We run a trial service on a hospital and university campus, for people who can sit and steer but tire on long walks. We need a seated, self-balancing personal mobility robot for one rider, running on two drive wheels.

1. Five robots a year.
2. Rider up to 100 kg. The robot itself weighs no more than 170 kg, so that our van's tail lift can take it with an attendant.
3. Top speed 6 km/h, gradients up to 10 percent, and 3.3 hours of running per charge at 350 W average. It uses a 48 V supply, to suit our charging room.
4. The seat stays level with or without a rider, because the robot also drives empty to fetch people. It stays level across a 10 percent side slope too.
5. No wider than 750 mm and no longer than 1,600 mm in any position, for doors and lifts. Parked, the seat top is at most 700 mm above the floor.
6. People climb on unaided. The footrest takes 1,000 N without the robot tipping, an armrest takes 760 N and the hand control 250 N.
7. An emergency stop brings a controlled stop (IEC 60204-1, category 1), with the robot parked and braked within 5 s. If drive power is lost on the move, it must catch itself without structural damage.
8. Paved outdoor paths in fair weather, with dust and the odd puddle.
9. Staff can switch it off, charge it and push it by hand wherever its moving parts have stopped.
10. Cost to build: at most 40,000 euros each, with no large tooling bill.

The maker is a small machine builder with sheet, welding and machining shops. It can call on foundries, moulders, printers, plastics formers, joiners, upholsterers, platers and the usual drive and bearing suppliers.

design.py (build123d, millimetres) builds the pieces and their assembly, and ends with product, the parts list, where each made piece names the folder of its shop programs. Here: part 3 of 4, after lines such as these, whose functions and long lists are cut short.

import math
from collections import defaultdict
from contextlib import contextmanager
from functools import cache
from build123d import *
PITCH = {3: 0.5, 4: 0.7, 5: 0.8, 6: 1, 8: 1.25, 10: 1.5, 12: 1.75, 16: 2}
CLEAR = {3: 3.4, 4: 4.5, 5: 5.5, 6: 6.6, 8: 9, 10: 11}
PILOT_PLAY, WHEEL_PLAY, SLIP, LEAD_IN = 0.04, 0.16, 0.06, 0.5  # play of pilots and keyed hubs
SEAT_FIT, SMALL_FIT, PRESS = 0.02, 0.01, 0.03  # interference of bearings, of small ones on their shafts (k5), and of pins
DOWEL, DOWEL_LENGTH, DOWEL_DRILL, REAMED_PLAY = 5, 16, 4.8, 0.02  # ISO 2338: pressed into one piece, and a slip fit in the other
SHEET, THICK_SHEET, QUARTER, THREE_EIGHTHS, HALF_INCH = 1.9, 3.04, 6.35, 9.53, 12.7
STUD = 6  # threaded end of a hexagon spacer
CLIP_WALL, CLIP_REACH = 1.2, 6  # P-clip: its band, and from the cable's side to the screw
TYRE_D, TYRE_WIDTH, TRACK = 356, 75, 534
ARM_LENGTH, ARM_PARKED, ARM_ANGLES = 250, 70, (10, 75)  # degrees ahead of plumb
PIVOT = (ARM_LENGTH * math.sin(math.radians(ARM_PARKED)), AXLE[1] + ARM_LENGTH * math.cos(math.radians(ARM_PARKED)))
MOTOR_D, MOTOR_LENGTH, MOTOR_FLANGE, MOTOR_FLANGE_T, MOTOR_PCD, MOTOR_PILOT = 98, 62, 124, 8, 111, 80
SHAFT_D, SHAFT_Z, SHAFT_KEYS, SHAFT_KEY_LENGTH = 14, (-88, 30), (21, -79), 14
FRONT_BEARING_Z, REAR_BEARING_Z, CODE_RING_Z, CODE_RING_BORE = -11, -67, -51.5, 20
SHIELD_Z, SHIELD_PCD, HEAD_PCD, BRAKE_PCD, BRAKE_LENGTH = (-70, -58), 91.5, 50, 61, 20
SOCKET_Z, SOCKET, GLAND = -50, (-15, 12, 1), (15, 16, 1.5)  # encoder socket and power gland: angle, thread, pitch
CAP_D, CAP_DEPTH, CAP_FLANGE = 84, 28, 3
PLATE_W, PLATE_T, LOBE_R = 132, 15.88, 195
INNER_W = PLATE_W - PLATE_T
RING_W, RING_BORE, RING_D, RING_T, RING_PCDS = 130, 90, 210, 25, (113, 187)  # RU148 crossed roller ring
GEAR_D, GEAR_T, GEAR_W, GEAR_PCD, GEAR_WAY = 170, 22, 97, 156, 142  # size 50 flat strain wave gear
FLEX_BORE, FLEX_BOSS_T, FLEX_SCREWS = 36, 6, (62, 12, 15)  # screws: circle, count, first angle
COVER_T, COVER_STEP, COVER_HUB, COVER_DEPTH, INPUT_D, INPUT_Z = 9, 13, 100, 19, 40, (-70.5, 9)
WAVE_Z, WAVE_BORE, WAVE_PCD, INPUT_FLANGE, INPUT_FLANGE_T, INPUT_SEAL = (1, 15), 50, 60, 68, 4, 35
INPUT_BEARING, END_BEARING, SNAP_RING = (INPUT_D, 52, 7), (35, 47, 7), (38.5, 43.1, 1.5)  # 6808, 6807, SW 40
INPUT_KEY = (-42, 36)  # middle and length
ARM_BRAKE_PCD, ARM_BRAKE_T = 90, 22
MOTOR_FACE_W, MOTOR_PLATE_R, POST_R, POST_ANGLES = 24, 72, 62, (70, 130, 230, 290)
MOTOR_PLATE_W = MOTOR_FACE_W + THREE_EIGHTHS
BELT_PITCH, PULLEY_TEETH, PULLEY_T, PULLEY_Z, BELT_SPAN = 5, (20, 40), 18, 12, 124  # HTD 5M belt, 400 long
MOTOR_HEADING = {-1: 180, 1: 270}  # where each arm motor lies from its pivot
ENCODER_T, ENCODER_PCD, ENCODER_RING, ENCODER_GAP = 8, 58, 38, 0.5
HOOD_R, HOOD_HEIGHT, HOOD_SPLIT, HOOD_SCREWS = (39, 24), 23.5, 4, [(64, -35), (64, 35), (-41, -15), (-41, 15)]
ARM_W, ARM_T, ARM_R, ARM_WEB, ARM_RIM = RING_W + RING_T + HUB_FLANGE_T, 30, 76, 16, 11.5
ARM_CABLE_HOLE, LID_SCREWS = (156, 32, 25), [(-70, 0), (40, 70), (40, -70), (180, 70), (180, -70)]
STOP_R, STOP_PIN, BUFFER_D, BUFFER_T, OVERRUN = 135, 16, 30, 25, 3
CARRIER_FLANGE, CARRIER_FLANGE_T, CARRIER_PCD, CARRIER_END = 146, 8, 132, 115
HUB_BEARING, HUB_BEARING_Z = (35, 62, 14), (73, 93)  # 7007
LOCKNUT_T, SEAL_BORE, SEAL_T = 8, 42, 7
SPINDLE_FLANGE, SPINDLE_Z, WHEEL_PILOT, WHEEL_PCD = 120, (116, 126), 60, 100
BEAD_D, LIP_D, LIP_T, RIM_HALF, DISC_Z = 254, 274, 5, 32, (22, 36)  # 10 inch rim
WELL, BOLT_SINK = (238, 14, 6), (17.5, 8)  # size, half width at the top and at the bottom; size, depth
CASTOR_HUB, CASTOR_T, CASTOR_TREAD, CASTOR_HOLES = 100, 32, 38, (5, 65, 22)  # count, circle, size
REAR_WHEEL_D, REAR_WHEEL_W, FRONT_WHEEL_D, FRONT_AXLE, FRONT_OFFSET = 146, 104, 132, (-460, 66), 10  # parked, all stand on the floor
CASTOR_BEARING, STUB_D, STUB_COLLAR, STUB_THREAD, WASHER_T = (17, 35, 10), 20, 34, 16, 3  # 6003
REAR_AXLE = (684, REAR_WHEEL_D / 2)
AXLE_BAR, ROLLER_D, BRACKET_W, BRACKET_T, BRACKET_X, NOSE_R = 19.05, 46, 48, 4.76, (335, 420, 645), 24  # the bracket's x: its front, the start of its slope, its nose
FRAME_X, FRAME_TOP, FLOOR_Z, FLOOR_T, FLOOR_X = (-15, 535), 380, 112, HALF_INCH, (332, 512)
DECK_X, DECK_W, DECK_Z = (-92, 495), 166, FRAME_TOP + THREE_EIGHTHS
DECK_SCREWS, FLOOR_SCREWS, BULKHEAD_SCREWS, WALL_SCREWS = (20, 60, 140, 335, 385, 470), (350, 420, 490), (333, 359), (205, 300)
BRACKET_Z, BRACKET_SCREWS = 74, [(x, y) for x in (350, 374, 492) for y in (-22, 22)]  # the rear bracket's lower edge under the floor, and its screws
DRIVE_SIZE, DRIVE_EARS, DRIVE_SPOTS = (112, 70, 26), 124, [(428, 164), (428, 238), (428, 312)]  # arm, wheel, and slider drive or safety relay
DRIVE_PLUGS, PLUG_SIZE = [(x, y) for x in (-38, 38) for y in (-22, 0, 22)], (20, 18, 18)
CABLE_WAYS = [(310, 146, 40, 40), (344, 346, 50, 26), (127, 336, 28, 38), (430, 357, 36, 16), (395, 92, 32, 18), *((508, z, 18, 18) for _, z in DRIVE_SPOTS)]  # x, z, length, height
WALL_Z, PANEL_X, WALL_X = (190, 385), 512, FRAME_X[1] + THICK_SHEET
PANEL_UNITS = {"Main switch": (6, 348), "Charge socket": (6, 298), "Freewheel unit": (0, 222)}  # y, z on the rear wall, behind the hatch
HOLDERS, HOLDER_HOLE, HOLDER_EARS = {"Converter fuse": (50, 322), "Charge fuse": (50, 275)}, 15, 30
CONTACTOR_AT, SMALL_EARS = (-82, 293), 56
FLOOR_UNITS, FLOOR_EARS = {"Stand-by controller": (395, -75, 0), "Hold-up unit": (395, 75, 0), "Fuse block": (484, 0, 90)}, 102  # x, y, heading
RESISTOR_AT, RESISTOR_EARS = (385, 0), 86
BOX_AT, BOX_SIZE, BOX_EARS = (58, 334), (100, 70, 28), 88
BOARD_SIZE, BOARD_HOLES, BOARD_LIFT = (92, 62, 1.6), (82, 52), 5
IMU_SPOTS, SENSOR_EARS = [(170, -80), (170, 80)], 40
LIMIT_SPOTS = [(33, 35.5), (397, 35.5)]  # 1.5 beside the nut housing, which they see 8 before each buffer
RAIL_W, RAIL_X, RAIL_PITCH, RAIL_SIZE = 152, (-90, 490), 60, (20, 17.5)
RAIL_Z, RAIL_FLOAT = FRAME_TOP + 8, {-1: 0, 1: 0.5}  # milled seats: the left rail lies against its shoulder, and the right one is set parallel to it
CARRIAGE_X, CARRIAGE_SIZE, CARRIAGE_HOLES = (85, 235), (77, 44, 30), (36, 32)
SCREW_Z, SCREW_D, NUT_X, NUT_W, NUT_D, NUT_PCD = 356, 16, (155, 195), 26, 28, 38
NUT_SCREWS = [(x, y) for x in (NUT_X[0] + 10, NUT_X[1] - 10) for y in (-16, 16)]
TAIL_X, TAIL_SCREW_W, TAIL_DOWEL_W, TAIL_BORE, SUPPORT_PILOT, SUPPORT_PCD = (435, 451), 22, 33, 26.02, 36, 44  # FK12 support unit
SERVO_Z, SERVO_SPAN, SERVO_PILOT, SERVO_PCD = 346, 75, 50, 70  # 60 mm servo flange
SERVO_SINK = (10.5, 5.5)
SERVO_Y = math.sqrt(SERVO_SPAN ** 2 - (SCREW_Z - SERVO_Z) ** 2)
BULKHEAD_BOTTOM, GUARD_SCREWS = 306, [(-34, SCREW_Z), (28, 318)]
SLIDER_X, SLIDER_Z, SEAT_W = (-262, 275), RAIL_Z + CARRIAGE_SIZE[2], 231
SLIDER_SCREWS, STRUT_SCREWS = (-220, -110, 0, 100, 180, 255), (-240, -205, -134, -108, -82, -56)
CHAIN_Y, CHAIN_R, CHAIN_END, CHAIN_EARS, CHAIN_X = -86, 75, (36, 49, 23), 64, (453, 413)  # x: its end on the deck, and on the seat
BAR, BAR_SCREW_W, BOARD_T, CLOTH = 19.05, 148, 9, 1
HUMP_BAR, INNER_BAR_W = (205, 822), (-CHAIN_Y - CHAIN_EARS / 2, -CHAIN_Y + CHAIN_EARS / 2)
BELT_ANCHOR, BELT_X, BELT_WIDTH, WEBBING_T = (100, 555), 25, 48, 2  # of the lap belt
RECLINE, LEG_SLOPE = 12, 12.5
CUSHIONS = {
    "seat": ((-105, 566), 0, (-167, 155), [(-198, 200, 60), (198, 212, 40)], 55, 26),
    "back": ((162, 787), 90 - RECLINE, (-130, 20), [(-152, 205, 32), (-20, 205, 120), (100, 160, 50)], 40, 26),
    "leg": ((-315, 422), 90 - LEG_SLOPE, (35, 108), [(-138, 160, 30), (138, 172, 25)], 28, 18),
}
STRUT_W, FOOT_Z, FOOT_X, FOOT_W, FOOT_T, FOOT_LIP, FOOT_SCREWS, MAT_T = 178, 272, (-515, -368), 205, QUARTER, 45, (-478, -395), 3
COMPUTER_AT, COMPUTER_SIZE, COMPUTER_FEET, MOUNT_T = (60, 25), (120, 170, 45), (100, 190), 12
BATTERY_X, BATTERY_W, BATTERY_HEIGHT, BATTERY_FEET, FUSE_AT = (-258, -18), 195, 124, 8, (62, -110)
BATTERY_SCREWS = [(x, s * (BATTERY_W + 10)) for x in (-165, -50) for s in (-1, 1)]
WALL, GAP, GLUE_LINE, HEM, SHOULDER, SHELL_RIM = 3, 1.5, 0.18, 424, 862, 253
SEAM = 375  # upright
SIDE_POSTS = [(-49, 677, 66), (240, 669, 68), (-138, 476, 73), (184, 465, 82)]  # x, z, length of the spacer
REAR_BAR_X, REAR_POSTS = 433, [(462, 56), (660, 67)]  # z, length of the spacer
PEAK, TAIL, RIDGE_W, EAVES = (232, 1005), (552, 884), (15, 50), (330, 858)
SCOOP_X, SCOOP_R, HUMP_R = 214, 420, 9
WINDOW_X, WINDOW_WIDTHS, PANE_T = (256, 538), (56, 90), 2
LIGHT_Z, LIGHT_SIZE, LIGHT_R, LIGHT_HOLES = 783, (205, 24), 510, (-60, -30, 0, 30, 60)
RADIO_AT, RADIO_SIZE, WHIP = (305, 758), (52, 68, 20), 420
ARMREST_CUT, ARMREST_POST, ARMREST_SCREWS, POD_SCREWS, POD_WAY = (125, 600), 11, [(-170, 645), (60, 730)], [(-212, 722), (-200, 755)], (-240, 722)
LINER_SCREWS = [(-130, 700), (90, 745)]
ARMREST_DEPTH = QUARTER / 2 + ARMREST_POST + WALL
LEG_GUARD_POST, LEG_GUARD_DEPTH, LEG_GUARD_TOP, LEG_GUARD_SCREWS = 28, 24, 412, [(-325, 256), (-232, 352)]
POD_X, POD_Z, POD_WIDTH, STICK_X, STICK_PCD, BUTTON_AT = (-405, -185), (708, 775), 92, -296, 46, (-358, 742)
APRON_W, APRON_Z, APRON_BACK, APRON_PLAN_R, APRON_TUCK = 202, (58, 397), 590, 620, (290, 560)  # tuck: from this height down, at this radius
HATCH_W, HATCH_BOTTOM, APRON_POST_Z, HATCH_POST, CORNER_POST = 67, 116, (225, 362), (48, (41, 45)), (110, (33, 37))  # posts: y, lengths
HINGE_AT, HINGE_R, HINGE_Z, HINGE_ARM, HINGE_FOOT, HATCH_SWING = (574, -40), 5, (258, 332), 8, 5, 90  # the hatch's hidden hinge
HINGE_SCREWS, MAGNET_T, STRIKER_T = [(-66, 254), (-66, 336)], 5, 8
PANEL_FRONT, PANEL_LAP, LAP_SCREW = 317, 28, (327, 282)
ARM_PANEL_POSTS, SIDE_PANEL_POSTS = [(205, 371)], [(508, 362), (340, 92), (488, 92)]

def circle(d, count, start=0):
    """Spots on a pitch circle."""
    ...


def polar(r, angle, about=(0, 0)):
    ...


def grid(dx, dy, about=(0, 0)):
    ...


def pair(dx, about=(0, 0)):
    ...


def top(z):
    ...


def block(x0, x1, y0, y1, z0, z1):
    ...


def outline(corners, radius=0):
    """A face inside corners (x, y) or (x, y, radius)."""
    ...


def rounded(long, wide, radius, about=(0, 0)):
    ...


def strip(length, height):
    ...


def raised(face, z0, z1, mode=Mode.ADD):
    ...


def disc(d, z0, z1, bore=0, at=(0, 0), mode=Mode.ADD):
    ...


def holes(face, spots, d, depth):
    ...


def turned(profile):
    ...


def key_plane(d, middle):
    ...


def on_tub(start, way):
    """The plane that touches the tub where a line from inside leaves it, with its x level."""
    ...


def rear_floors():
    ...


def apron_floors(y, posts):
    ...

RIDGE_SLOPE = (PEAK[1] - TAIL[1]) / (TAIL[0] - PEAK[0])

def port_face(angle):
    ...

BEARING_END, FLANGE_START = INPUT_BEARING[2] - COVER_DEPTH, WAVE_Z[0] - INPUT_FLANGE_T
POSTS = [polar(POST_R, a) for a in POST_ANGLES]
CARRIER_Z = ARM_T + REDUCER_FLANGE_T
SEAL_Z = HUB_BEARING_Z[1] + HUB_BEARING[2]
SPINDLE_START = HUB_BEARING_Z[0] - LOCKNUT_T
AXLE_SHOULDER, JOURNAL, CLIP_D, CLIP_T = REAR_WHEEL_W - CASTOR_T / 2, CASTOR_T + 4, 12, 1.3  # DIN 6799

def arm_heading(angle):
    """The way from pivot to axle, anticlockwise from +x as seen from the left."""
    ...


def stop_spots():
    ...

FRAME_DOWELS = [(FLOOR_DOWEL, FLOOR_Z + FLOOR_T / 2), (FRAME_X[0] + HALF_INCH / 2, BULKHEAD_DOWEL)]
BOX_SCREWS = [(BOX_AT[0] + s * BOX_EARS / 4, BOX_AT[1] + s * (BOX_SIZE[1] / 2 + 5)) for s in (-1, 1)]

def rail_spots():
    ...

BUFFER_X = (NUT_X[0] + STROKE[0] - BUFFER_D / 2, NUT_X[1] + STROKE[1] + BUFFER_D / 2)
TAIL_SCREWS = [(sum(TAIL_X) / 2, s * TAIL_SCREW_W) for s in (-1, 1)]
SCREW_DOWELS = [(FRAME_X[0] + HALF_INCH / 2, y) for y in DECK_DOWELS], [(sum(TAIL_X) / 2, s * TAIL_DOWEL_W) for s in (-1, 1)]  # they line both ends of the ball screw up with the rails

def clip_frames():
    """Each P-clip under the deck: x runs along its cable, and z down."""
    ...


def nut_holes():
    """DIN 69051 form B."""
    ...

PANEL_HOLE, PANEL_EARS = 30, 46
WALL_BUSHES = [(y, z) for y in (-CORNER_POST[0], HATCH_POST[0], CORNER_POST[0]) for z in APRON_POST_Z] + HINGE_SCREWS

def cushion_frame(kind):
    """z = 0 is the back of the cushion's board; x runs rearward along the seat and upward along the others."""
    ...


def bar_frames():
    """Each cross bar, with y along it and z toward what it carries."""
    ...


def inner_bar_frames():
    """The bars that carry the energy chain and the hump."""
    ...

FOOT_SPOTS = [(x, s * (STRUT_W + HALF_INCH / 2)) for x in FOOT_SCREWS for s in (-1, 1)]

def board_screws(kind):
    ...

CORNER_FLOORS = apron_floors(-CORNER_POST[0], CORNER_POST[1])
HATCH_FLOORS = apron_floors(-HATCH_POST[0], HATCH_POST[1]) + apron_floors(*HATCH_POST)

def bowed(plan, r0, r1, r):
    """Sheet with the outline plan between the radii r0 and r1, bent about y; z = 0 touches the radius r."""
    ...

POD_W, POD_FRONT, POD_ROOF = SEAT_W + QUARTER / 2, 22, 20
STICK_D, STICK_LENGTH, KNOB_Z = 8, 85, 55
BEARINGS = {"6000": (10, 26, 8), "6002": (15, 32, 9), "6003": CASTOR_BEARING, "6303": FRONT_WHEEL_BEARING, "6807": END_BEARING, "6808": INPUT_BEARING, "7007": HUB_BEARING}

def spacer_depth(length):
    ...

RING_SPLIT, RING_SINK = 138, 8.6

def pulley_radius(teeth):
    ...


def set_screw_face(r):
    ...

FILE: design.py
def make_solid_tyre(d):
    with BuildPart() as part:
        disc(d, (CASTOR_T - CASTOR_TREAD) / 2, (CASTOR_T + CASTOR_TREAD) / 2, CASTOR_HUB - 2.5)
        fillet(part.edges().filter_by(GeomType.CIRCLE).group_by(SortBy.RADIUS)[-1], 14)
    return part.part


def rail_section(play):
    half, high = RAIL_SIZE[0] / 2 + play, RAIL_SIZE[1] + play
    side = [(half, -play), (half, 8 + play), (half - 2.5, 10.5 + play), (half - 2.5, 12 - play), (half, 14.5 - play), (half, high)]
    return Plane.YZ * outline(side + [(-y, z) for y, z in side[::-1]])


def make_rail():
    with BuildPart() as part:
        extrude(Pos(RAIL_X[0], 0, 0) * rail_section(0), RAIL_X[1] - RAIL_X[0], dir=(1, 0, 0))
        holes(top(RAIL_SIZE[1]), rail_spots(), 6, RAIL_SIZE[1])
        holes(top(RAIL_SIZE[1]), rail_spots(), 9.5, 8.5)
    return part.part


def make_carriage():
    with BuildPart() as part:
        long, wide, high = CARRIAGE_SIZE
        add(block(-25, 25, -wide / 2, wide / 2, 4.6, high))
        add(block(-long / 2, long / 2, 1 - wide / 2, wide / 2 - 1, 4.6, high - 1))  # end caps and wipers
        extrude(rail_section(0.03), long, both=True, mode=Mode.SUBTRACT)
        holes(top(high), grid(*CARRIAGE_HOLES), 5, 6)
    return part.part


SUPPORT_LENGTH = 24  # behind the bulkhead


def make_ball_screw():
    """z = 0 is the back of the bulkhead."""
    with BuildPart() as part:
        start = FRAME_X[0] + HALF_INCH
        disc(10, -HALF_INCH - 1 - PULLEY_T, 0)
        disc(10 + SMALL_FIT, 0, TAIL_X[1] - 1 - start)
        disc(12 + SMALL_FIT, -HALF_INCH - 1, SUPPORT_LENGTH + 1)
        disc(SCREW_D, SUPPORT_LENGTH + 1, TAIL_X[0] + 4 - start)
        add(block(0, 6.2, -1.49, 1.49, -HALF_INCH - PULLEY_T + 1, -HALF_INCH - 3))
    return part.part


def make_ball_nut():
    with BuildPart() as part:
        length = NUT_X[1] - NUT_X[0]
        disc(48, length, length + 10)
        add(block(-30, 30, -20, 20, 0, 60), mode=Mode.INTERSECT)
        disc(NUT_D - PILOT_PLAY, 0, length)
        holes(top(length + 10), [(0, 0)], SCREW_D + 0.06, length + 10)
        holes(top(length + 10), nut_holes(), CLEAR[5], 10)
    return part.part


def make_support_housing():
    with BuildPart() as part:
        add(block(-22, 22, -22, 22, 0, 10))
        disc(SUPPORT_PILOT - PILOT_PLAY, -5, SUPPORT_LENGTH)
        disc(20.2, -5, SUPPORT_LENGTH, mode=Mode.SUBTRACT)
        disc(28.2, 2.9, 19.1, mode=Mode.SUBTRACT)
        holes(top(10), circle(SUPPORT_PCD, 4, 45), CLEAR[4], 10)
    return part.part


def make_support_sleeve():
    with BuildPart() as part:
        disc(20, -12, SUPPORT_LENGTH + 1, 12)
        disc(28, 3, 19, 12)
    return part.part


def make_servo_case():
    with BuildPart() as part:
        raised(rounded(60, 60, 3), -12, 0)
        raised(rounded(60, 60, 10), -105, -12)
        disc(54, -128, -105)  # encoder
        add(block(4, 20, 29, 41, -98, -80))  # power plug
        add(block(-14, -2, 29, 39, -98, -80))  # encoder plug
        disc(SERVO_PILOT - PILOT_PLAY, 0, 3)
        disc(SHAFT_D + 0.2, -12, 3, mode=Mode.SUBTRACT)
        disc(30.2, -80.1, -11.9, mode=Mode.SUBTRACT)
        holes(top(0), circle(SERVO_PCD, 4, 45), 5, 10)
    return part.part


def make_servo_rotor():
    with BuildPart() as part:
        disc(30, -80, -12)
        disc(SHAFT_D, -12, SHAFT_Z[1])
        add(block(0, SHAFT_D / 2 + 2, -2.49, 2.49, 15, 29))
    return part.part


def make_unit(size, ears, m, plugs=()):
    """An electrical unit on a foot with two screw holes; plugs: the places of the angled plugs on its top."""
    with BuildPart() as part:
        long, wide, high = size
        raised(rounded(long, wide, 3), 0, high)
        raised(rounded(ears + 2.5 * m, 3 * m, 2), 0, 3)
        holes(top(3), pair(ears), CLEAR[m], 3)
        for spot in plugs:
            raised(rounded(*PLUG_SIZE[:2], 2, spot), high, high + PLUG_SIZE[2])
    return part.part


def panel_body(depth):
    disc(PANEL_HOLE - 0.4, -depth, 0)
    raised(rounded(PANEL_EARS + 9, 36, 6), 0, 3)
    holes(top(3), pair(PANEL_EARS), CLEAR[3], 3)
    disc(28, 3, 8)


def make_main_switch():
    with BuildPart() as part:
        panel_body(48)
        add(block(-4, 4, -16, 16, 8, 24))
    return part.part


def make_charge_socket():
    with BuildPart() as part:
        panel_body(32)
        disc(20, -10, 8, mode=Mode.SUBTRACT)
    return part.part


def make_freewheel_unit():
    with BuildPart() as part:
        panel_body(32)
        for x, y in ((-7, 10), (10, -7)):  # the lever's stops
            add(block(x - 3, x + 3, y - 3, y + 3, 3, 14))
        disc(8.1, -20, 8, mode=Mode.SUBTRACT)
        disc(20.2, -24.1, -13.9, mode=Mode.SUBTRACT)
    return part.part


def make_freewheel_lever():
    with BuildPart() as part:
        disc(20, -24, -14)  # the drum of both Bowden cables
        disc(8, -14, 8.1)
        disc(14, 8.1, 22)
        raised(rounded(8, 40, 2, (0, 20)), 10, 22)
    return part.part


def make_magnet_catch():
    with BuildPart() as part:
        disc(16, 0, MAGNET_T)
        disc(5, -8, 0)
    return part.part


def make_lap_belt():
    with BuildPart() as part:
        (x, z), seat = BELT_ANCHOR, CUSHIONS["seat"]
        high, half = seat[0][1] + BOARD_T + seat[4] + CLOTH, BELT_WIDTH / 2
        for inset, mode in ((0, Mode.ADD), (WEBBING_T, Mode.SUBTRACT)):
            side = [(SEAT_W - inset, z - 16 - inset, 0), (SEAT_W - inset, z + 20 - inset / 3, 8), (216 - inset, z + 41 - inset / 3, 8), (216 - inset, high + WEBBING_T - inset, 26 - inset)]
            extrude(Plane.YZ * outline(side + [(-y, up, r) for y, up, r in side[::-1]]), 150, both=True, mode=mode)
        run = [(x - 16, z - 16), (x + 20, z - 16), (x + 20, z + 14), (BELT_X + half, high - 4), (BELT_X + half, high + 4), (BELT_X - half, high + 4), (BELT_X - half, high - 14), (x - 16, z - 6)]
        extrude(Plane.XZ * outline(run), SEAT_W, both=True, mode=Mode.INTERSECT)
        raised(rounded(BELT_WIDTH + 8, 70, 8, (BELT_X, 0)), high, high + 14)
        holes(Plane.XZ.offset(SEAT_W), [BELT_ANCHOR], CLEAR[8], 2 * SEAT_W)
    return part.part


def make_fuse_holder():
    with BuildPart() as part:
        disc(HOLDER_HOLE - 0.4, -30, 12)
        raised(rounded(HOLDER_EARS + 9, 20, 4), 0, 3)
        holes(top(3), pair(HOLDER_EARS), CLEAR[3], 3)
    return part.part


def make_resistor():
    with BuildPart() as part:
        add(block(-50, 50, -30, 30, 0, 8))
        holes(top(8), pair(RESISTOR_EARS), CLEAR[4], 8)
    return part.part


BATTERY_PLUGS = [(-110, 20), (-150, 38)]  # plus and minus: y, height


def make_battery():
    with BuildPart() as part:
        x0, x1 = BATTERY_X
        raised(outline([(x0, -BATTERY_W), (x1, -BATTERY_W), (x1, BATTERY_W), (x0, BATTERY_W)], 8), BATTERY_FEET, BATTERY_HEIGHT)
        for s in (-1, 1):
            add(block(x0 + 8, x1 - 8, s * (BATTERY_W - 4), s * (BATTERY_W + 18), 0, BATTERY_FEET))
        holes(top(BATTERY_FEET), BATTERY_SCREWS, CLEAR[6], BATTERY_FEET)
        for y, z in BATTERY_PLUGS:
            add(block(x1, x1 + 22, y - 10, y + 10, z - 9, z + 9))
    return part.part


def make_pad(long, wide, thick):
    with BuildPart() as part:
        raised(rounded(long, wide, 5), 0, thick)
    return part.part


COMPUTER_PLUGS = (-45, -15, 15, 45)  # chain, light, mat, joystick


def make_computer():
    with BuildPart() as part:
        long, wide, high = COMPUTER_SIZE
        raised(rounded(long, wide, 4), 0, high - 8)
        for x in range(-50, 51, 10):
            add(block(x - 1.5, x + 1.5, -wide / 2, wide / 2, high - 8, high))
        add(block(-long / 2, long / 2, -COMPUTER_FEET[1] / 2 - 8, COMPUTER_FEET[1] / 2 + 8, 0, 3))
        holes(top(3), grid(*COMPUTER_FEET), CLEAR[4], 3)
        for y in COMPUTER_PLUGS:
            add(block(long / 2, long / 2 + 12, y - 7, y + 7, 12, 24))
    return part.part


def make_rubber_mount():
    with BuildPart() as part:
        disc(15, 0, MOUNT_T)
        disc(4, -10, 0)
        holes(top(MOUNT_T), [(0, 0)], 4, 7)
    return part.part


def make_joystick_base():
    with BuildPart() as part:
        disc(34, -32, 5)
        raised(rounded(38, STICK_PCD + 9, 8), 0, 3)
        Sphere(8.05, mode=Mode.SUBTRACT)
        disc(13, 0, 5, mode=Mode.SUBTRACT)
        holes(top(3), [(0, -STICK_PCD / 2), (0, STICK_PCD / 2)], 3.2, 3)
    return part.part


def make_joystick_lever():
    with BuildPart() as part:
        Sphere(8)
        disc(STICK_D, 0, STICK_LENGTH)
    return part.part


def make_stop_button():
    with BuildPart() as part:
        turned([(0, -30, 0), (8, -30, 0), (8, 0, 0), (11, 0, 0), (11, 7, 0), (15, 7, 1), (15, 15, 5), (0, 17, 0)])
    return part.part


def make_radio():
    with BuildPart() as part:
        wide, high, thick = RADIO_SIZE
        raised(rounded(wide, high, 6), 0, thick)
        fillet(part.edges().group_by(Axis.Z)[-1], 3)
        for y, length, d in ((high / 2, 12, 8), (high / 2, WHIP, 2.5), (-high / 2 - 12, 12, 10)):
            add(Solid.make_cylinder(d / 2, length, Plane((0, y, thick / 2), z_dir=(0, 1, 0))))
    return part.part


def make_light_strip():
    return bowed(strip(150, 14), LIGHT_R - WALL - 3, LIGHT_R - WALL - 0.12, LIGHT_R)


# ======== Where each copy stands, in the order of assembly ========

PLACES, BODIES, JOINS, ORDER, FASTENERS = defaultdict(list), defaultdict(list), [], [], {}
bench = [ORDER]
SIDES = {-1: "left", 1: "right"}
UP, DOWN, REAR, FRONT = (0, 0, 1), (0, 0, -1), (1, 0, 0), (-1, 0, 0)
FLIP = Rot(180, 0, 0)


def normal(at, sign=1):
    return tuple(round(sign * v, 4) + 0.0 for v in Plane(at).z_dir)


def point(at, x=0, y=0, z=0):
    return tuple(round(v, 2) + 0.0 for v in (at * Pos(x, y, z)).position)


def copy_of(name, body, at):
    PLACES[name].append(at)
    BODIES[body].append(f"{name}-{len(PLACES[name])}")
    return BODIES[body][-1]


def step(copies, way, travel=80, **words):
    bench[-1].append({"put": copies, **({"from": way, "travel": travel} if way and bench[-1] else {}), **words})
    return copies


def put(name, body, at, way=None, travel=80, fix=None, **words):
    """One copy in one step; fix: (kind of join, the copy that it is joined to)."""
    copy = step([copy_of(name, body, at)], way, travel, **words)[0]
    if fix:
        JOINS.append([copy, fix[1], fix[0]])
    return copy


def unit(parts, way, travel=80):
    """The parts (name, body, place) of one bought unit."""
    return step([copy_of(*part) for part in parts], way, travel)


@contextmanager
def aside(name, way, travel=150):
    """A group that is built on the bench, and then put in as one."""
    bench.append([])
    yield
    steps = bench.pop()
    ORDER.append({"group": name, "steps": steps})
    bench[-1].append({"put": ["@" + name], **({"from": way, "travel": travel} if way else {})})


def screws(body, face, spots, m, length, kind="Screw"):
    """Screws whose heads bear on the plane `face`. Those in metal are of grade 10.9, and go in with medium thread locker."""
    name = f"{kind} {'M' if m in PITCH else ''}{m}x{length}"
    FASTENERS[name] = (kind, m, length)
    return step([copy_of(name, body, face * Pos(*spot)) for spot in spots], normal(face), length + 5)


def spacers(body, face, spots, length, m=5):
    return screws(body, face, spots, m, length, "Spacer")


def panel_screws(body, floors):
    for floor in floors:
        screws(body, floor, [(0, 0)], 5, 10, "Panel screw")


def lock_nut(body, at, m):
    put(f"Lock nut M{m}", body, at, normal(at), 30)


def dowels(body, face, spots, seat, join="press"):
    """Set half their length into the copy `seat`, through the plane `face`."""
    pins = step([copy_of("Dowel", body, face * Pos(*spot, -DOWEL_LENGTH / 2)) for spot in spots], normal(face), DOWEL_LENGTH)
    JOINS.extend([pin, seat, join] for pin in pins)


def bearing(size, at, way, outer, inner):
    """outer and inner: (body, the copy that the ring is pressed to, if it is there already)."""
    rings = unit([(f"Bearing {size} outer", outer[0], at), (f"Bearing {size} inner", inner[0], at)], way)
    JOINS.extend([ring, seat, "press"] for ring, (_, seat) in zip(rings, (outer, inner)) if seat)
    return rings[1]


def key(body, shaft, at, d, middle, length):
    seat = at * key_plane(d, middle).location
    # Tight in the seat's width (P9), and shut in by its hub
    put(f"Key {length}", body, seat, normal(seat), 10, ("press", shaft))

def pulley(name, body, at, way, bore):
    put(name, body, at, way)
    screws(body, at * set_screw_face(bore / 2 + 6).location, [(0, 0)], 4, 6, "Set screw")


def axial(s, spot, w, heading=0):
    """A frame on a crosswise axis, with z outward on side s and x at `heading` from the rear, anticlockwise as seen from the left."""
    along = polar(1, heading)
    return Plane((spot[0], s * w, spot[1]), x_dir=(along[0], 0, along[1]), z_dir=(0, s, 0)).location


def upright(s, w, thickness=0):
    """For a plate drawn in the robot's x and z that lies outward of w."""
    return Plane.XZ.offset(w if s < 0 else -w - thickness).location


def side_screws(s, body, w, spots, m, length, kind="Screw"):
    return screws(body, axial(s, (0, 0), w), [(x, -s * z) for x, z in spots], m, length, kind)


def arm_frame(s, w=ARM_W):
    return axial(s, PIVOT, w, arm_heading(ARM_PARKED))


def wheel_frame(s):
    return arm_frame(s) * Pos(ARM_LENGTH, 0, 0)


def wheel_motor_frame(s):
    return wheel_frame(s) * Rot(0, 0, -90 * s)


def arm_motor_frame(s):
    return axial(s, PIVOT, MOTOR_FACE_W, MOTOR_HEADING[s]) * Pos(BELT_SPAN, 0, 0) * Rot(0, 0, -90 * s)


def lay_motor(at, host, spin, braked):
    out, back = normal(at), normal(at, -1)
    housing = put("Motor housing", host, at)
    put("Wave spring", host, at, back)
    put("Stator", host, at, back, fix=("glue", housing))
    with aside(f"{spin} shaft", back):
        shaft = put("Motor shaft", spin, at)
        put("Rotor", spin, at, back, fix=("glue", shaft))
        put("Code ring", spin, at * Pos(0, 0, CODE_RING_Z), back, fix=("glue", shaft))
        bearing("6003", at * Pos(0, 0, FRONT_BEARING_Z), out, (host, None), (spin, shaft))
    with aside(f"{spin} shield", back):
        put("Motor shield", host, at)
        rear = bearing("6002", at * Pos(0, 0, REAR_BEARING_Z), out, (host, None), (spin, None))
        put("Read head", host, at * Pos(0, 0, SHIELD_Z[1]), out)
        screws(host, at * Pos(0, 0, SHIELD_Z[1] + 6), circle(HEAD_PCD, 2, 90), 3, 12)
    JOINS.append([rear, shaft, "press"])
    behind = at * Pos(0, 0, SHIELD_Z[0])
    screws(host, behind * FLIP, circle(SHIELD_PCD, 4, 45), 3, 16)
    if braked:
        key(spin, shaft, at, SHAFT_D, SHAFT_KEYS[1], SHAFT_KEY_LENGTH)
        _, hub = unit([("Wheel brake", host, behind * FLIP * Rot(0, 0, 180)), ("Wheel brake disc", spin, behind * FLIP)], back)
        JOINS.append([hub, shaft, "glue"])
        screws(host, behind * FLIP * Pos(0, 0, BRAKE_LENGTH), circle(BRAKE_PCD, 3, 60), 4, 30)
    put("Motor cap", host, behind, back)
    screws(host, behind * FLIP * Pos(0, 0, CAP_FLANGE), circle(SHIELD_PCD, 3), 3, 10)
    for name, (angle, *_) in (("Encoder socket", SOCKET), ("Motor gland", GLAND)):
        port = at * port_face(angle).location
        put(name, host, port, normal(port), 20)
    key(spin, shaft, at, SHAFT_D, SHAFT_KEYS[0], SHAFT_KEY_LENGTH)


def lay_arm_joint(s):
    side, out, inward = SIDES[s], (0, s, 0), (0, -s, 0)
    arm, spin, rotor = f"{side} arm", f"{side} gear input", f"{side} arm rotor"
    fixed = lambda w: axial(s, PIVOT, w, MOTOR_HEADING[s])
    for spot in stop_spots():
        put("Buffer", "base", axial(s, spot, PLATE_W), out)
    side_screws(s, "base", PLATE_W + BUFFER_T - 9, stop_spots(), 8, 30)
    unit([("Roller ring outer", "base", fixed(RING_W)), ("Roller ring inner", arm, arm_frame(s, RING_W))], out)
    screws("base", fixed(RING_W + RING_T - RING_SINK), circle(RING_PCDS[1], 12, 15), 8, 30)
    with aside(f"{side} hub", out, 200):
        hub = put("Output hub", arm, arm_frame(s, RING_W))
        tube = put("Cable tube", arm, arm_frame(s, RING_W), inward, fix=("press", hub))
        put("V-ring", arm, arm_frame(s, RING_W + RING_T), out, fix=("press", hub))  # stretched on to the hub
    with aside(arm, out, 160):
        casting = put("Arm", arm, arm_frame(s))
        put("Stop pin", arm, arm_frame(s) * Pos(STOP_R, 0, ARM_WEB - 40), inward, fix=("press", casting))
        for y in (-ARM_CABLE_HOLE[1], ARM_CABLE_HOLE[1]):
            put("Arm grommet", arm, arm_frame(s) * Pos(ARM_CABLE_HOLE[0], y), out, 20)
        with aside(f"{side} wheel motor", inward):
            lay_motor(wheel_motor_frame(s), arm, f"{side} wheel rotor", True)
        screws(arm, wheel_frame(s) * Pos(0, 0, -MOTOR_FLANGE_T) * FLIP, circle(MOTOR_PCD, 4, 45), 6, 16)
    screws(arm, arm_frame(s, ARM_W + ARM_WEB), circle(RING_PCDS[0], 12), 8, 40)
    gear = arm_frame(s, GEAR_W)
    unit([("Circular spline", "base", fixed(GEAR_W)), ("Flexspline", arm, gear)], inward, 150)
    screws(arm, arm_frame(s, RING_W - FLEX_BOSS_T) * FLIP, circle(*FLEX_SCREWS), 8, 20)
    face = GEAR_W - COVER_DEPTH
    with aside(spin, inward):  # the bearings are pressed on at the bench, and the wave generator goes into the flexspline last
        shaft = put("Input shaft", spin, gear)
        put("Input seal", spin, gear * Pos(0, 0, INPUT_Z[1] - SEAL_T), out, fix=("press", shaft))
        put("Wave generator", spin, gear, out)
        screws(spin, gear * Pos(0, 0, FLANGE_START) * FLIP, circle(WAVE_PCD, 4, 45), 4, 12)
        put("Gear cover", "base", fixed(GEAR_W), inward)  # liquid gasket seals its spigot
        bearing("6808", fixed(face), inward, ("base", None), (spin, shaft))
        put("Snap ring", spin, gear * Pos(0, 0, -COVER_DEPTH - SNAP_RING[2]), inward, fix=("snap", shaft))
        key(spin, shaft, gear, INPUT_D, *INPUT_KEY)
        unit([("Arm brake", "base", fixed(face) * FLIP), ("Arm brake disc", spin, arm_frame(s, face) * FLIP)], inward)
        screws("base", fixed(face - ARM_BRAKE_T) * FLIP, circle(ARM_BRAKE_PCD, 3), 4, 30)
        pulley("Large pulley", spin, arm_frame(s, MOTOR_FACE_W + PULLEY_Z), inward, INPUT_D)
        bearing("6807", fixed(GEAR_W + INPUT_Z[0]), inward, ("base", None), (spin, shaft))
    screws("base", fixed(GEAR_W - COVER_T) * FLIP, circle(GEAR_PCD, 12), 6, 40)
    step([copy_of("Pillar", "base", fixed(MOTOR_PLATE_W) * Pos(*spot)) for spot in POSTS], inward, 20)
    motor = arm_motor_frame(s)
    with aside(f"{side} arm drive", inward):
        with aside(f"{side} arm motor", None):
            lay_motor(motor, "base", rotor, False)
        put("Motor plate", "base", fixed(MOTOR_FACE_W), out)
        screws("base", motor * Pos(0, 0, -MOTOR_FLANGE_T) * FLIP, circle(MOTOR_PCD, 4, 45), 6, 16)
        pulley("Small pulley", rotor, motor * Pos(0, 0, PULLEY_Z), out, SHAFT_D)
        put("Arm belt", "base", fixed(MOTOR_FACE_W + PULLEY_Z), in_place="wound")  # it comes in slack, and the motor is then drawn back in its slots
    plate = fixed(MOTOR_FACE_W) * FLIP
    screws("base", plate, POSTS, 5, 70)
    put("Belt hood", "base", fixed(MOTOR_PLATE_W), normal(fixed(0) * Plane.YZ.location), 160)
    put("Pulley hood", "base", fixed(MOTOR_PLATE_W), normal(fixed(0) * Plane.YZ.location, -1), 70)
    screws("base", plate, HOOD_SCREWS, 2.9, 19, "Tapping screw")
    _, ring = unit([("Arm encoder", "base", plate), ("Arm encoder ring", arm, plate)], inward, 30)
    JOINS.append([ring, tube, "glue"])
    screws("base", plate * Pos(0, 0, ENCODER_T), circle(ENCODER_PCD, 2, 90), 3, 14)


def lay_wheel_drive(s):
    side, out, inward, at = SIDES[s], (0, s, 0), (0, -s, 0), wheel_frame(s)
    arm, wheel, rotor = f"{side} arm", f"{side} wheel", f"{side} wheel rotor"
    unit([("Reducer case", arm, at), ("Reducer input", rotor, wheel_motor_frame(s)), ("Reducer output", wheel, at)], out)
    with aside(f"{side} carrier", out):
        carrier = put("Wheel carrier", arm, at)
        inboard, outboard = (at * Pos(0, 0, z) for z in HUB_BEARING_Z)
        ring = bearing("7007", outboard, out, (arm, carrier), (wheel, None))
        put("Hub seal", arm, at * Pos(0, 0, SEAL_Z), out, fix=("press", carrier))
        spindle = put("Spindle", wheel, at, out, 120)  # a tube through the empty inboard seat backs the inner ring
        JOINS.append([ring, spindle, "press"])
        bearing("7007", inboard, inward, (arm, carrier), (wheel, spindle))  # one ram presses both rings; spindle and carrier are each backed under the flange
        put("Locknut", wheel, at * Pos(0, 0, SPINDLE_START), inward)
        put("Hub plug", wheel, at * Pos(0, 0, SPINDLE_Z[1] + 3), out, fix=("press", spindle))
    screws(arm, at * Pos(0, 0, CARRIER_Z + CARRIER_FLANGE_T), circle(CARRIER_PCD, 6, 30), 6, 25, "Button screw")
    put("Arm lid", arm, arm_frame(s, ARM_W + ARM_T), out)
    screws(arm, arm_frame(s, ARM_W + ARM_T + SHEET), LID_SCREWS, 4, 8, "Button screw")


def lay_unit(name, body, at, ears, m, length):
    put(name, body, at, normal(at), 40)
    screws(body, at * Pos(0, 0, 3), pair(ears), m, length)


def lay_chain_end(name, body, x, z):
    put(name, body, Pos(x, CHAIN_Y, z), UP, 30)
    screws(body, Pos(x, CHAIN_Y, z + 3), circle(CHAIN_EARS, 2, 90), 5, 12)


def lay_side(s):
    out, face = (0, s, 0), lambda spot, heading=0: axial(s, spot, PLATE_W, heading)
    put(f"{SIDES[s].title()} plate", "base", upright(s, INNER_W))
    for x, z, long, high in CABLE_WAYS:
        put(f"Grommet {long}x{high}", "base", axial(s, (x, z), INNER_W), out, 20)
    for spot in DRIVE_SPOTS[:2 if s < 0 else 3]:
        lay_unit("Servo drive", "base", face(spot), DRIVE_EARS, 4, 12)
    if s > 0:
        lay_unit("Converter", "base", face(BOX_AT, 180), BOX_EARS, 3, 12)
    else:
        lay_unit("Safety relay", "base", face(DRIVE_SPOTS[2]), DRIVE_EARS, 4, 12)
        spacers("base", face(BOX_AT), grid(*BOARD_HOLES), BOARD_LIFT, 3)
        put("Safety board", "base", face(BOX_AT) * Pos(0, 0, BOARD_LIFT), out)
        screws("base", face(BOX_AT) * Pos(0, 0, BOARD_LIFT + BOARD_SIZE[2]), grid(*BOARD_HOLES), 3, 5)
        put("Board cover", "base", face(BOX_AT), out)
        side_screws(s, "base", PLATE_W + 3, BOX_SCREWS, 3, 12)
    lay_arm_joint(s)
    lay_wheel_drive(s)


def across(x, y, z):
    """A frame with its z to the rear and its y up."""
    return Plane((x, y, z), x_dir=(0, 1, 0), z_dir=REAR).location


def lay_slider_drive():
    back = FRAME_X[0] + HALF_INCH
    screw, servo = across(back, 0, SCREW_Z), across(back, SERVO_Y, SERVO_Z) * FLIP
    bulkhead = put("Bulkhead", "base", across(FRAME_X[0], 0, 0))
    dowels("base", Pos(0, 0, FRAME_TOP), SCREW_DOWELS[0], bulkhead)
    for s in SIDES:
        dowels("base", axial(s, FRAME_DOWELS[1], INNER_W), [(0, 0)], bulkhead)
    _, sleeve = unit([("Support housing", "base", screw), ("Support sleeve", "ball screw", screw)], REAR)
    screws("base", screw * Pos(0, 0, 10), circle(SUPPORT_PCD, 4, 45), 4, 20)
    unit([("Slider servo", "base", servo), ("Slider rotor", "slider rotor", servo)], REAR)
    screws("base", servo * Pos(0, 0, HALF_INCH - SERVO_SINK[1]), circle(SERVO_PCD, 4, 45), 5, 16)
    with aside("ball screw", REAR):
        nut = across(NUT_X[0], 0, SCREW_Z)
        shaft, _ = unit([("Ball screw", "ball screw", screw), ("Ball nut", "seat", nut)], None)
        put("Nut housing", "seat", nut, FRONT, 160)
    JOINS.append([sleeve, shaft, "press"])  # the unit's locknut draws it against the screw's shoulder
    ring = bearing("6000", across(TAIL_X[0] + 4, 0, SCREW_Z), REAR, ("base", None), ("ball screw", None))
    JOINS.append([ring, shaft, "press"])
    tail = put("Tail block", "base", across(TAIL_X[0], 0, SCREW_Z), REAR)
    dowels("base", Pos(0, 0, FRAME_TOP), SCREW_DOWELS[1], tail)
    belt_x = FRAME_X[0] - 1 - PULLEY_T
    pulley("Screw pulley", "ball screw", across(belt_x, 0, SCREW_Z), FRONT, 10)
    pulley("Small pulley", "slider rotor", across(belt_x, SERVO_Y, SERVO_Z), FRONT, SHAFT_D)
    put("Slider belt", "base", across(belt_x, 0, SCREW_Z) * Rot(0, 0, math.degrees(math.atan2(SERVO_Z - SCREW_Z, SERVO_Y))), in_place="wound")  # tensioned by sliding the servo
    put("Belt guard", "base", across(FRAME_X[0], 0, 0), FRONT)
    screws("base", across(FRAME_X[0] - 3, 0, 0) * FLIP, [(y, -z) for y, z in GUARD_SCREWS], 4, 12)


def lay_base():
    def join_side(s):
        side_screws(s, "base", PLATE_W, [(x, FLOOR_Z + FLOOR_T / 2) for x in FLOOR_SCREWS], 6, 30)
        side_screws(s, "base", PLATE_W, [(FRAME_X[0] + HALF_INCH / 2, z) for z in BULKHEAD_SCREWS], 6, 25)

    with aside("left side", None):
        lay_side(-1)
    with aside("floor", (0, 1, 0), 300):
        floor = put("Floor plate", "base", Pos(0, 0, FLOOR_Z))
        for s in SIDES:
            dowels("base", axial(s, FRAME_DOWELS[0], INNER_W), [(0, 0)], floor)
        put("Rear bracket", "base", Pos(), DOWN)
        screws("base", Pos(0, 0, FLOOR_Z - BRACKET_T) * FLIP, BRACKET_SCREWS, 8, 16)
        face = Pos(0, 0, FLOOR_Z + FLOOR_T)
        put("Braking resistor", "base", face * Pos(*RESISTOR_AT), UP)  # the frame is its heat sink
        screws("base", face * Pos(*RESISTOR_AT, 8), pair(RESISTOR_EARS), 4, 16)
        for name, (x, y, heading) in FLOOR_UNITS.items():
            lay_unit(name, "base", face * Pos(x, y) * Rot(0, 0, heading), FLOOR_EARS, 4, 12)
    with aside("slider drive", (0, 1, 0), 300):
        lay_slider_drive()
    join_side(-1)
    with aside("right side", (0, 1, 0), 300):
        lay_side(1)
    join_side(1)
    with aside("rear wall", REAR):
        wall = put("Rear wall", "base", Pos())
        for y, z in WALL_BUSHES:
            put("Rivet bush", "base", across(FRAME_X[1], y, z) * FLIP, FRONT, 10, ("press", wall))  # serrated, and flared in its hole
        lay_unit("Contactor", "base", across(FRAME_X[1], *CONTACTOR_AT) * FLIP * Rot(0, 0, 90), SMALL_EARS, 4, 6)
        for name, spot in PANEL_UNITS.items():
            at = across(WALL_X, *spot)
            unit([(name, "base", at)] + [("Freewheel lever", "freewheel lever", at)] * (name == "Freewheel unit"), REAR, 60)
            screws("base", at * Pos(0, 0, 3), pair(PANEL_EARS), 3, 6)
        for name, spot in HOLDERS.items():
            lay_unit(name, "base", across(WALL_X, *spot) * Rot(0, 0, 90), HOLDER_EARS, 3, 6)
    screws("base", across(WALL_X, 0, 0), [(s * (PLATE_W - PLATE_T / 2), z) for s in SIDES for z in WALL_SCREWS], 5, 12)
    with aside("deck", UP):
        put("Deck", "base", Pos(0, 0, FRAME_TOP))
        for s in SIDES:
            put("Rail", "base", Pos(0, s * RAIL_W, RAIL_Z), UP)
            screws("base", Pos(0, s * RAIL_W, RAIL_Z + RAIL_SIZE[1] - 8.5), rail_spots(), 5, 18)
            for x in CARRIAGE_X:
                put("Carriage", "seat", Pos(x, s * RAIL_W, RAIL_Z), REAR, RAIL_X[1] + CARRIAGE_SIZE[0] - x)
        for x in BUFFER_X:
            put("Buffer", "base", Pos(x, 0, DECK_Z), UP)
        screws("base", Pos(0, 0, DECK_Z + BUFFER_T - 9), [(x, 0) for x in BUFFER_X], 8, 25)
        for name, spots in (("Inertial unit", IMU_SPOTS), ("Limit switch", LIMIT_SPOTS)):
            for spot in spots:
                lay_unit(name, "base", Pos(*spot, DECK_Z), SENSOR_EARS, 3, 10)
        lay_chain_end("Deck chain end", "base", CHAIN_X[0], DECK_Z)
        for at, d in clip_frames():
            put(f"Cable clip {d}", "base", at, DOWN, 20)
            screws("base", at * Pos(0, 0, 1.5), [(0, d / 2 + CLIP_REACH)], 4, 8, "Button screw")
    screws("base", Pos(0, 0, DECK_Z), [(x, s * (PLATE_W - PLATE_T / 2)) for x in DECK_SCREWS for s in SIDES], 6, 20)
    screws("base", Pos(0, 0, DECK_Z), TAIL_SCREWS, 5, 20)


def lay_support_wheel(body, host, s, spot, shoulder, tyre, form="Support hub", size="6003"):
    at = axial(s, spot, shoulder)
    with aside(body, normal(at)):
        hub = put(form, body, at)
        put(tyre, body, at, normal(at), fix=("press", hub))
        bearing(size, at, normal(at, -1), (body, hub), (host, None))
        bearing(size, at * Pos(0, 0, CASTOR_T - BEARINGS[size][2]), normal(at), (body, hub), (host, None))
    put("Axle clip", host, axial(s, spot, shoulder + CASTOR_T, 180), REAR, 20)


def lay_cushion(kind):
    at, name = cushion_frame(kind) * Pos(0, 0, BOARD_T), kind.title()
    board = put(f"{name} board", "seat", at, normal(at))
    screws("seat", at, board_screws(kind), 5, 20, "Sunk screw")
    if kind == "seat":
        put("Rider mat", "seat", at * Pos(40, 0, 0), UP, fix=("glue", board))
    # Pad and cover hold to the board by hook-and-loop tape, and peel off to free its screws
    pad = put(f"{name} pad", "seat", at, normal(at), fix=("glue", board))
    put(f"{name} cover", "seat", at, normal(at), fix=("glue", board))
    JOINS.append([f"{name} cover-1", pad, "glue"])


def lay_armrest(s):
    side, out, middle = SIDES[s].title(), (0, s, 0), upright(s, POD_W)
    side_screws(s, "seat", SEAT_W + QUARTER, ARMREST_SCREWS + (POD_SCREWS if s > 0 else []), 5, ARMREST_POST, "Spacer")
    put(f"{side} armrest", "seat", middle, out)
    side_screws(s, "seat", POD_W + ARMREST_DEPTH, ARMREST_SCREWS, 5, 10, "Panel screw")
    side_screws(-s, "seat", -SEAT_W, LINER_SCREWS, 5, ARMREST_POST, "Spacer")
    put(f"{side} armrest liner", "seat", middle, (0, -s, 0))
    side_screws(-s, "seat", ARMREST_DEPTH - POD_W, LINER_SCREWS, 5, 10, "Panel screw")


def lay_pod():
    at = Pos(0, POD_W, 0)
    with aside("control pod", FRONT, 230):
        pod, stick = put("Control pod", "seat", at), at * Pos(STICK_X, 0, POD_Z[1])
        button = axial(1, BUTTON_AT, POD_W + POD_WIDTH / 2)
        put("Stop button", "seat", button, (0, 1, 0))
        put("Button nut", "seat", button * Pos(0, 0, -9), path=[(0, -38, 0), (STICK_X - BUTTON_AT[0], 0, 0), (0, 0, 70)])
        _, lever = unit([("Joystick", "seat", stick), ("Joystick lever", "joystick", stick)], UP)
        screws("seat", stick * Pos(0, 0, 3), [(0, s * STICK_PCD / 2) for s in SIDES], 2.9, 9.5, "Tapping screw")
        put("Knob", "joystick", stick * Pos(0, 0, KNOB_Z), UP, fix=("glue", lever))
        put("Hand guard", "seat", at, UP, fix=("glue", pod))
    side_screws(1, "seat", POD_W + ARMREST_DEPTH + 6, POD_SCREWS, 5, 16)


def lay_seat():
    plate, outside = Pos(0, 0, SLIDER_Z + HALF_INCH), SEAT_W + QUARTER
    with aside("slider", UP, 350):
        put("Slider plate", "seat", Pos(0, 0, SLIDER_Z))
        for s in SIDES:
            put("Footrest strut", "seat", upright(s, STRUT_W, HALF_INCH), DOWN)
        screws("seat", plate, [(x, s * (STRUT_W + HALF_INCH / 2)) for x in STRUT_SCREWS for s in SIDES], 6, 25)
        footrest = put("Footrest", "seat", Pos(), UP)
        screws("seat", Pos(0, 0, FOOT_Z + FOOT_T), FOOT_SPOTS, 5, 16, "Sunk screw")
        put("Foot mat", "seat", Pos(0, 0, FOOT_Z + FOOT_T), UP, fix=("glue", footrest))
    screws("seat", plate, [p for x in CARRIAGE_X for s in SIDES for p in grid(*CARRIAGE_HOLES, (x, s * RAIL_W))], 5, 18)
    screws("seat", plate, NUT_SCREWS, 6, 25)
    screws("seat", across(NUT_X[1] + 10, 0, SCREW_Z), nut_holes(), 5, 20)
    lay_unit("Main fuse", "seat", plate * Pos(*FUSE_AT), SMALL_EARS, 4, 12)
    feet = grid(*COMPUTER_FEET, COMPUTER_AT)
    step([copy_of("Rubber mount", "seat", plate * Pos(*foot)) for foot in feet], UP, 20)
    put("Computer", "seat", plate * Pos(*COMPUTER_AT, MOUNT_T), UP)
    screws("seat", plate * Pos(0, 0, MOUNT_T + 3), feet, 4, 8)
    for s in SIDES:
        put(f"{SIDES[s].title()} seat side", "seat", upright(s, SEAT_W, QUARTER), (0, s, 0))
        side_screws(s, "seat", outside, [(x, SLIDER_Z + HALF_INCH / 2) for x in SLIDER_SCREWS], 6, 20)
        if s < 0:
            step([copy_of("Cross bar", "seat", at) for at in bar_frames()] + [copy_of("Inner bar", "seat", inner_bar_frames()[0])], (0, 1, 0), 500)
        side_screws(s, "seat", outside, [(at.position.X, at.position.Z) for at in bar_frames() + inner_bar_frames()[:1]], 6, 20)
    lay_chain_end("Seat chain end", "seat", CHAIN_X[1], DECK_Z + 2 * CHAIN_R)
    for s in SIDES:
        side, out, face = SIDES[s], (0, s, 0), STRUT_W + HALF_INCH
        lay_armrest(s)
        side_screws(s, "seat", face, LEG_GUARD_SCREWS, 5, LEG_GUARD_POST, "Spacer")
        put(f"{side.title()} leg guard", "seat", upright(s, face + LEG_GUARD_POST + WALL - LEG_GUARD_DEPTH), out, 30)
        side_screws(s, "seat", face + LEG_GUARD_POST + WALL, LEG_GUARD_SCREWS, 5, 10, "Panel screw")
        put("Stub axle", "seat", axial(s, FRONT_AXLE, face), out)
        put("Axle washer", "seat", axial(s, FRONT_AXLE, STRUT_W) * FLIP, (0, -s, 0), 30)
        lock_nut("seat", axial(s, FRONT_AXLE, STRUT_W - WASHER_T) * FLIP, STUB_THREAD)
        lay_support_wheel(f"{side} front wheel", "seat", s, FRONT_AXLE, face + FRONT_OFFSET, "Front tyre", "Front hub", "6303")
    lay_pod()
    put("Battery", "seat", plate, path=[(0, 0, 140), (-400, 0, 0)])
    screws("seat", plate * Pos(0, 0, BATTERY_FEET), BATTERY_SCREWS, 6, 20)
    for kind in ("leg", "seat", "back"):
        lay_cushion(kind)
        if kind == "seat":
            put("Lap belt", "seat", Pos(), in_place="threaded")
            for s in SIDES:
                side_screws(-s, "seat", WEBBING_T - SEAT_W, [BELT_ANCHOR], 8, 20, "Button screw")
                lock_nut("seat", axial(s, BELT_ANCHOR, outside), 8)


def lay_hatch(wall):
    """A door on two magnets, pulled open by its edge: main switch, charge socket, fuses and freewheel lever lie behind it, wherever the seat stands."""
    y, floors = HATCH_POST[0], list(zip(APRON_POST_Z, HATCH_POST[1]))
    for z, post in floors:
        spacers("base", wall, [(y, z)], post - STRIKER_T - MAGNET_T)
        put("Magnet catch", "base", wall * Pos(y, z, post - STRIKER_T - MAGNET_T), REAR, 20)
    with aside("hatch hinge", REAR):
        fixed = put("Hinge post", "base", Pos())
        leaf = put("Hinge leaf", "hatch", Pos(), REAR)
        for z, post in floors:
            put("Leaf insert", "hatch", wall * Pos(-y, z, post), REAR, 20, ("press", leaf))
        for z, way in zip(HINGE_Z, (FLIP, Rot())):
            dowels("base", Pos(*HINGE_AT, z) * way, [(0, 0)], fixed, "glue")
    screws("base", wall * Pos(0, 0, HINGE_FOOT), HINGE_SCREWS, 5, 12)
    with aside("hatch", REAR):
        put("Hatch", "hatch", Pos())
        for (z, post), floor in zip(floors, HATCH_FLOORS[2:]):
            put("Striker", "hatch", wall * Pos(y, z, post - STRIKER_T), FRONT, 20)
            panel_screws("hatch", [floor.location])
    panel_screws("hatch", [floor.location for floor in HATCH_FLOORS[:2]])


def lay_lower_covers():
    wall = across(WALL_X, 0, 0)
    for z, post in zip(APRON_POST_Z, CORNER_POST[1]):
        spacers("base", wall, pair(2 * CORNER_POST[0], (0, z)), post)
    lay_hatch(wall)
    for name, floors in (("Left corner", CORNER_FLOORS), ("Right corner", apron_floors(*CORNER_POST))):
        put(name, "base", Pos(), REAR)
        panel_screws("base", [floor.location for floor in floors])
    for s in SIDES:
        side_screws(s, "base", PLATE_W, SIDE_PANEL_POSTS, 5, APRON_W - PLATE_W, "Spacer")
        side_screws(s, "base", PLATE_W, ARM_PANEL_POSTS, 5, APRON_W - WALL - PLATE_W, "Spacer")
        with aside(f"{SIDES[s]} panels", (0, s, 0)):
            panel = put("Side panel", "base", upright(s, APRON_W, WALL))
            put("Arm panel", "base", upright(s, APRON_W - WALL, WALL), (0, -s, 0), fix=("glue", panel))
            side_screws(s, "base", APRON_W + WALL, [LAP_SCREW], 5, 16, "Panel screw")
            lock_nut("base", axial(s, LAP_SCREW, APRON_W - WALL) * FLIP, 5)
        side_screws(s, "base", APRON_W + WALL, SIDE_PANEL_POSTS, 5, 10, "Panel screw")
        side_screws(s, "base", APRON_W, ARM_PANEL_POSTS, 5, 10, "Panel screw")


def lay_wheels():
    middle = axial(-1, REAR_AXLE, 0, 270)
    put("Axle sleeve", "base", middle, REAR)
    put("Rear axle", "base", middle, (0, -1, 0), 260)
    screws("base", middle * Plane.YZ.offset(AXLE_BAR / 2 + 12).location, [(0, 0)], 5, 12, "Set screw")
    for s in SIDES:
        side = SIDES[s]
        lay_support_wheel(f"{side} rear wheel", "base", s, REAR_AXLE, AXLE_SHOULDER, "Rear tyre")
        at = wheel_frame(s) * Pos(0, 0, TRACK / 2 - ARM_W)
        with aside(f"{side} wheel", (0, s, 0)):
            wheel = put("Wheel", f"{side} wheel", at)
            put("Tyre", f"{side} wheel", at, fix=("press", wheel), in_place="opened")  # levered over the rim, and held by its air
        screws(f"{side} wheel", at * Pos(0, 0, DISC_Z[1] - BOLT_SINK[1]), circle(WHEEL_PCD, 4, 45), 10, 16)


def radio_frame():
    return on_tub((RADIO_AT[0], 0, RADIO_AT[1]), (0, -1, 0)).location * Rot(0, 0, -14)


def lay_shells():
    for z, post in REAR_POSTS:
        spacers("seat", across(REAR_BAR_X + BAR / 2, 0, z), pair(2 * BAR_SCREW_W), post)
    with aside("rear shell", REAR, 300):
        rear, lamp = put("Rear shell", "seat", Pos()), on_tub((SEAM, 0, LIGHT_Z), REAR).location
        put("Light lens", "seat", lamp * Pos(0, 0, 0.1), REAR, fix=("glue", rear))
        put("Light strip", "seat", lamp, FRONT, fix=("glue", rear))
        cleats = [put(f"{side.title()} cleat", "seat", Pos(), (0, -s, 0), fix=("glue", rear)) for s, side in SIDES.items()]
        crest = put("Hump", "seat", Pos(), UP, fix=("glue", rear))
        JOINS.extend([crest, cleat, "glue"] for cleat in cleats)
        with aside("hump brace", DOWN, 200):
            bar = inner_bar_frames()[1]
            put("Inner bar", "seat", bar)
            put("Hump brace", "seat", Pos(), REAR, fix=("glue", crest))
            screws("seat", bar * Pos(0, 0, BAR / 2 + 10), circle(2 * INNER_BAR_W[0], 2, 90), 5, 20)
        pane = Plane((WINDOW_X[0], 0, PEAK[1] - (WINDOW_X[0] - PEAK[0]) * RIDGE_SLOPE), x_dir=(1, 0, -RIDGE_SLOPE), z_dir=(RIDGE_SLOPE, 0, 1))
        put("Top window", "seat", pane.offset(0.05).location, UP, fix=("glue", crest))
        hollow = Pos(SCOOP_X, 0, SHOULDER) * Rot(0, RECLINE, 0) * Plane.YZ.location
        put("Shoulder pad", "seat", hollow, FRONT, fix=("glue", crest))
    panel_screws("seat", [floor.location for floor in rear_floors()])
    for s in SIDES:
        side = SIDES[s].title()
        side_screws(s, "seat", SEAT_W + QUARTER, [HUMP_BAR], 6, 20)
        for x, z, post in SIDE_POSTS:
            side_screws(s, "seat", SEAT_W + QUARTER, [(x, z)], 5, post, "Spacer")
        with aside(f"{SIDES[s]} shell", (0, s, 0)):
            panel = put(f"{side} shell", "seat", Pos())
            put(f"{side} insert", "seat", Pos(), FRONT, fix=("glue", panel))
            if s < 0:
                put("Radio", "seat", radio_frame(), (0, s, 0), fix=("glue", panel))
        panel_screws("seat", [axial(s, (x, z), SEAT_W + QUARTER + post + WALL) for x, z, post in SIDE_POSTS])


def lay_out():
    lay_base()
    lay_seat()
    lay_lower_covers()
    lay_wheels()
    lay_shells()


def copies(name, piece):
    return [at * piece for at in PLACES[name]]


# ======== The list of pieces ========

AL, STEEL = "aluminium 6061-T6", "alloy steel 42CrMo4"
MADE = {
    (AL, "black anodised"): ["Floor plate", "Bulkhead", "Deck", "Slider plate", "Left seat side", "Right seat side", "Support hub", "Front hub", "Motor housing", "Motor shield"],
    (AL, "aluminium"): ["Left plate", "Right plate", "Output hub", "Cable tube", "Gear cover", "Motor plate", "Wheel carrier", "Wheel", "Nut housing", "Tail block", "Cross bar", "Inner bar", "Pillar", "Axle sleeve"],
    ("aluminium 7075-T6", "black anodised"): ["Arm", "Footrest strut"],
    ("aluminium 5052-H32", "black anodised"): ["Arm lid", "Footrest", "Rear wall"],
    (STEEL, "steel"): ["Motor shaft", "Input shaft", "Spindle", "Rear axle", "Stub axle"],
    ("steel S355", "black paint"): ["Rear bracket"],
    ("ABS", "white plastic"): ["Left shell", "Right shell", "Rear shell", "Hump", "Left armrest", "Left armrest liner", "Right armrest", "Right armrest liner", "Left leg guard", "Right leg guard",
                               "Left corner", "Right corner", "Hatch", "Side panel", "Arm panel"],
    ("PA12", "white plastic"): ["Control pod", "Hand guard", "Knob", "Hump brace", "Left cleat", "Right cleat", "Hinge post", "Hinge leaf"],
    ("PA12", "black plastic"): ["Motor cap", "Belt guard", "Belt hood", "Pulley hood", "Board cover", "Left insert", "Right insert"],
    ("acrylic", "#20242c plastic"): ["Top window"],
    ("acrylic", "#3c4a8c plastic"): ["Light lens"],
    ("plywood", "plywood"): ["Seat board", "Back board", "Leg board"],
    ("foam", "grey foam"): ["Seat pad", "Back pad", "Leg pad"],
    ("fabric", "#1a2036 fabric"): ["Seat cover", "Back cover", "Leg cover"],
    ("foam", "#1a2036 foam"): ["Shoulder pad"],
    ("rubber", "black rubber"): ["Foot mat"],
    ("FR4", "green plastic"): ["Safety board"],
}

def thread(male, d, spot, z0, z1, pitch=None):
    return {"male": male, "d": d, "pitch": pitch or PITCH[d], "from": [*spot, z0], "to": [*spot, z1]}


def set_screw_thread(teeth, bore):
    return [{"male": False, "d": 4, "pitch": PITCH[4], "from": [0, pulley_radius(teeth), PULLEY_T / 2], "to": [0, bore / 2, PULLEY_T / 2]}]


def sold(name, finish, grams, material="steel C45", threads=()):
    return {"bought": name, "finish": finish, "material": material, "grams": grams, **({"threads": list(threads)} if threads else {})}


def sold_unit(name, **parts):
    """parts: each piece of the unit, with its finish, its grams and what else it has."""
    return {piece.replace("_", " "): sold(name, *words) for piece, words in parts.items()}


def fastener(kind, m, length):
    if kind == "Spacer":
        return sold(f"hexagon spacer M{m} x {length}, male and female, length to order", "zinc steel", round(0.017 * m * m * length, 1), "steel C45",
                    [thread(True, m, (0, 0), 0, -STUD), thread(False, m, (0, 0), length, length - spacer_depth(length))])
    standard = {"Screw": "ISO4762", "Button screw": "ISO7380", "Panel screw": "ISO7380", "Sunk screw": "ISO10642", "Set screw": "ISO4026", "Tapping screw": "TAPPING"}[kind]
    return {"bought": f"{standard} {'M' if m in PITCH else ''}{m}x{length}", **({"finish": "white paint"} if kind == "Panel screw" else {"finish": "zinc steel"} if m == 10 else {})}
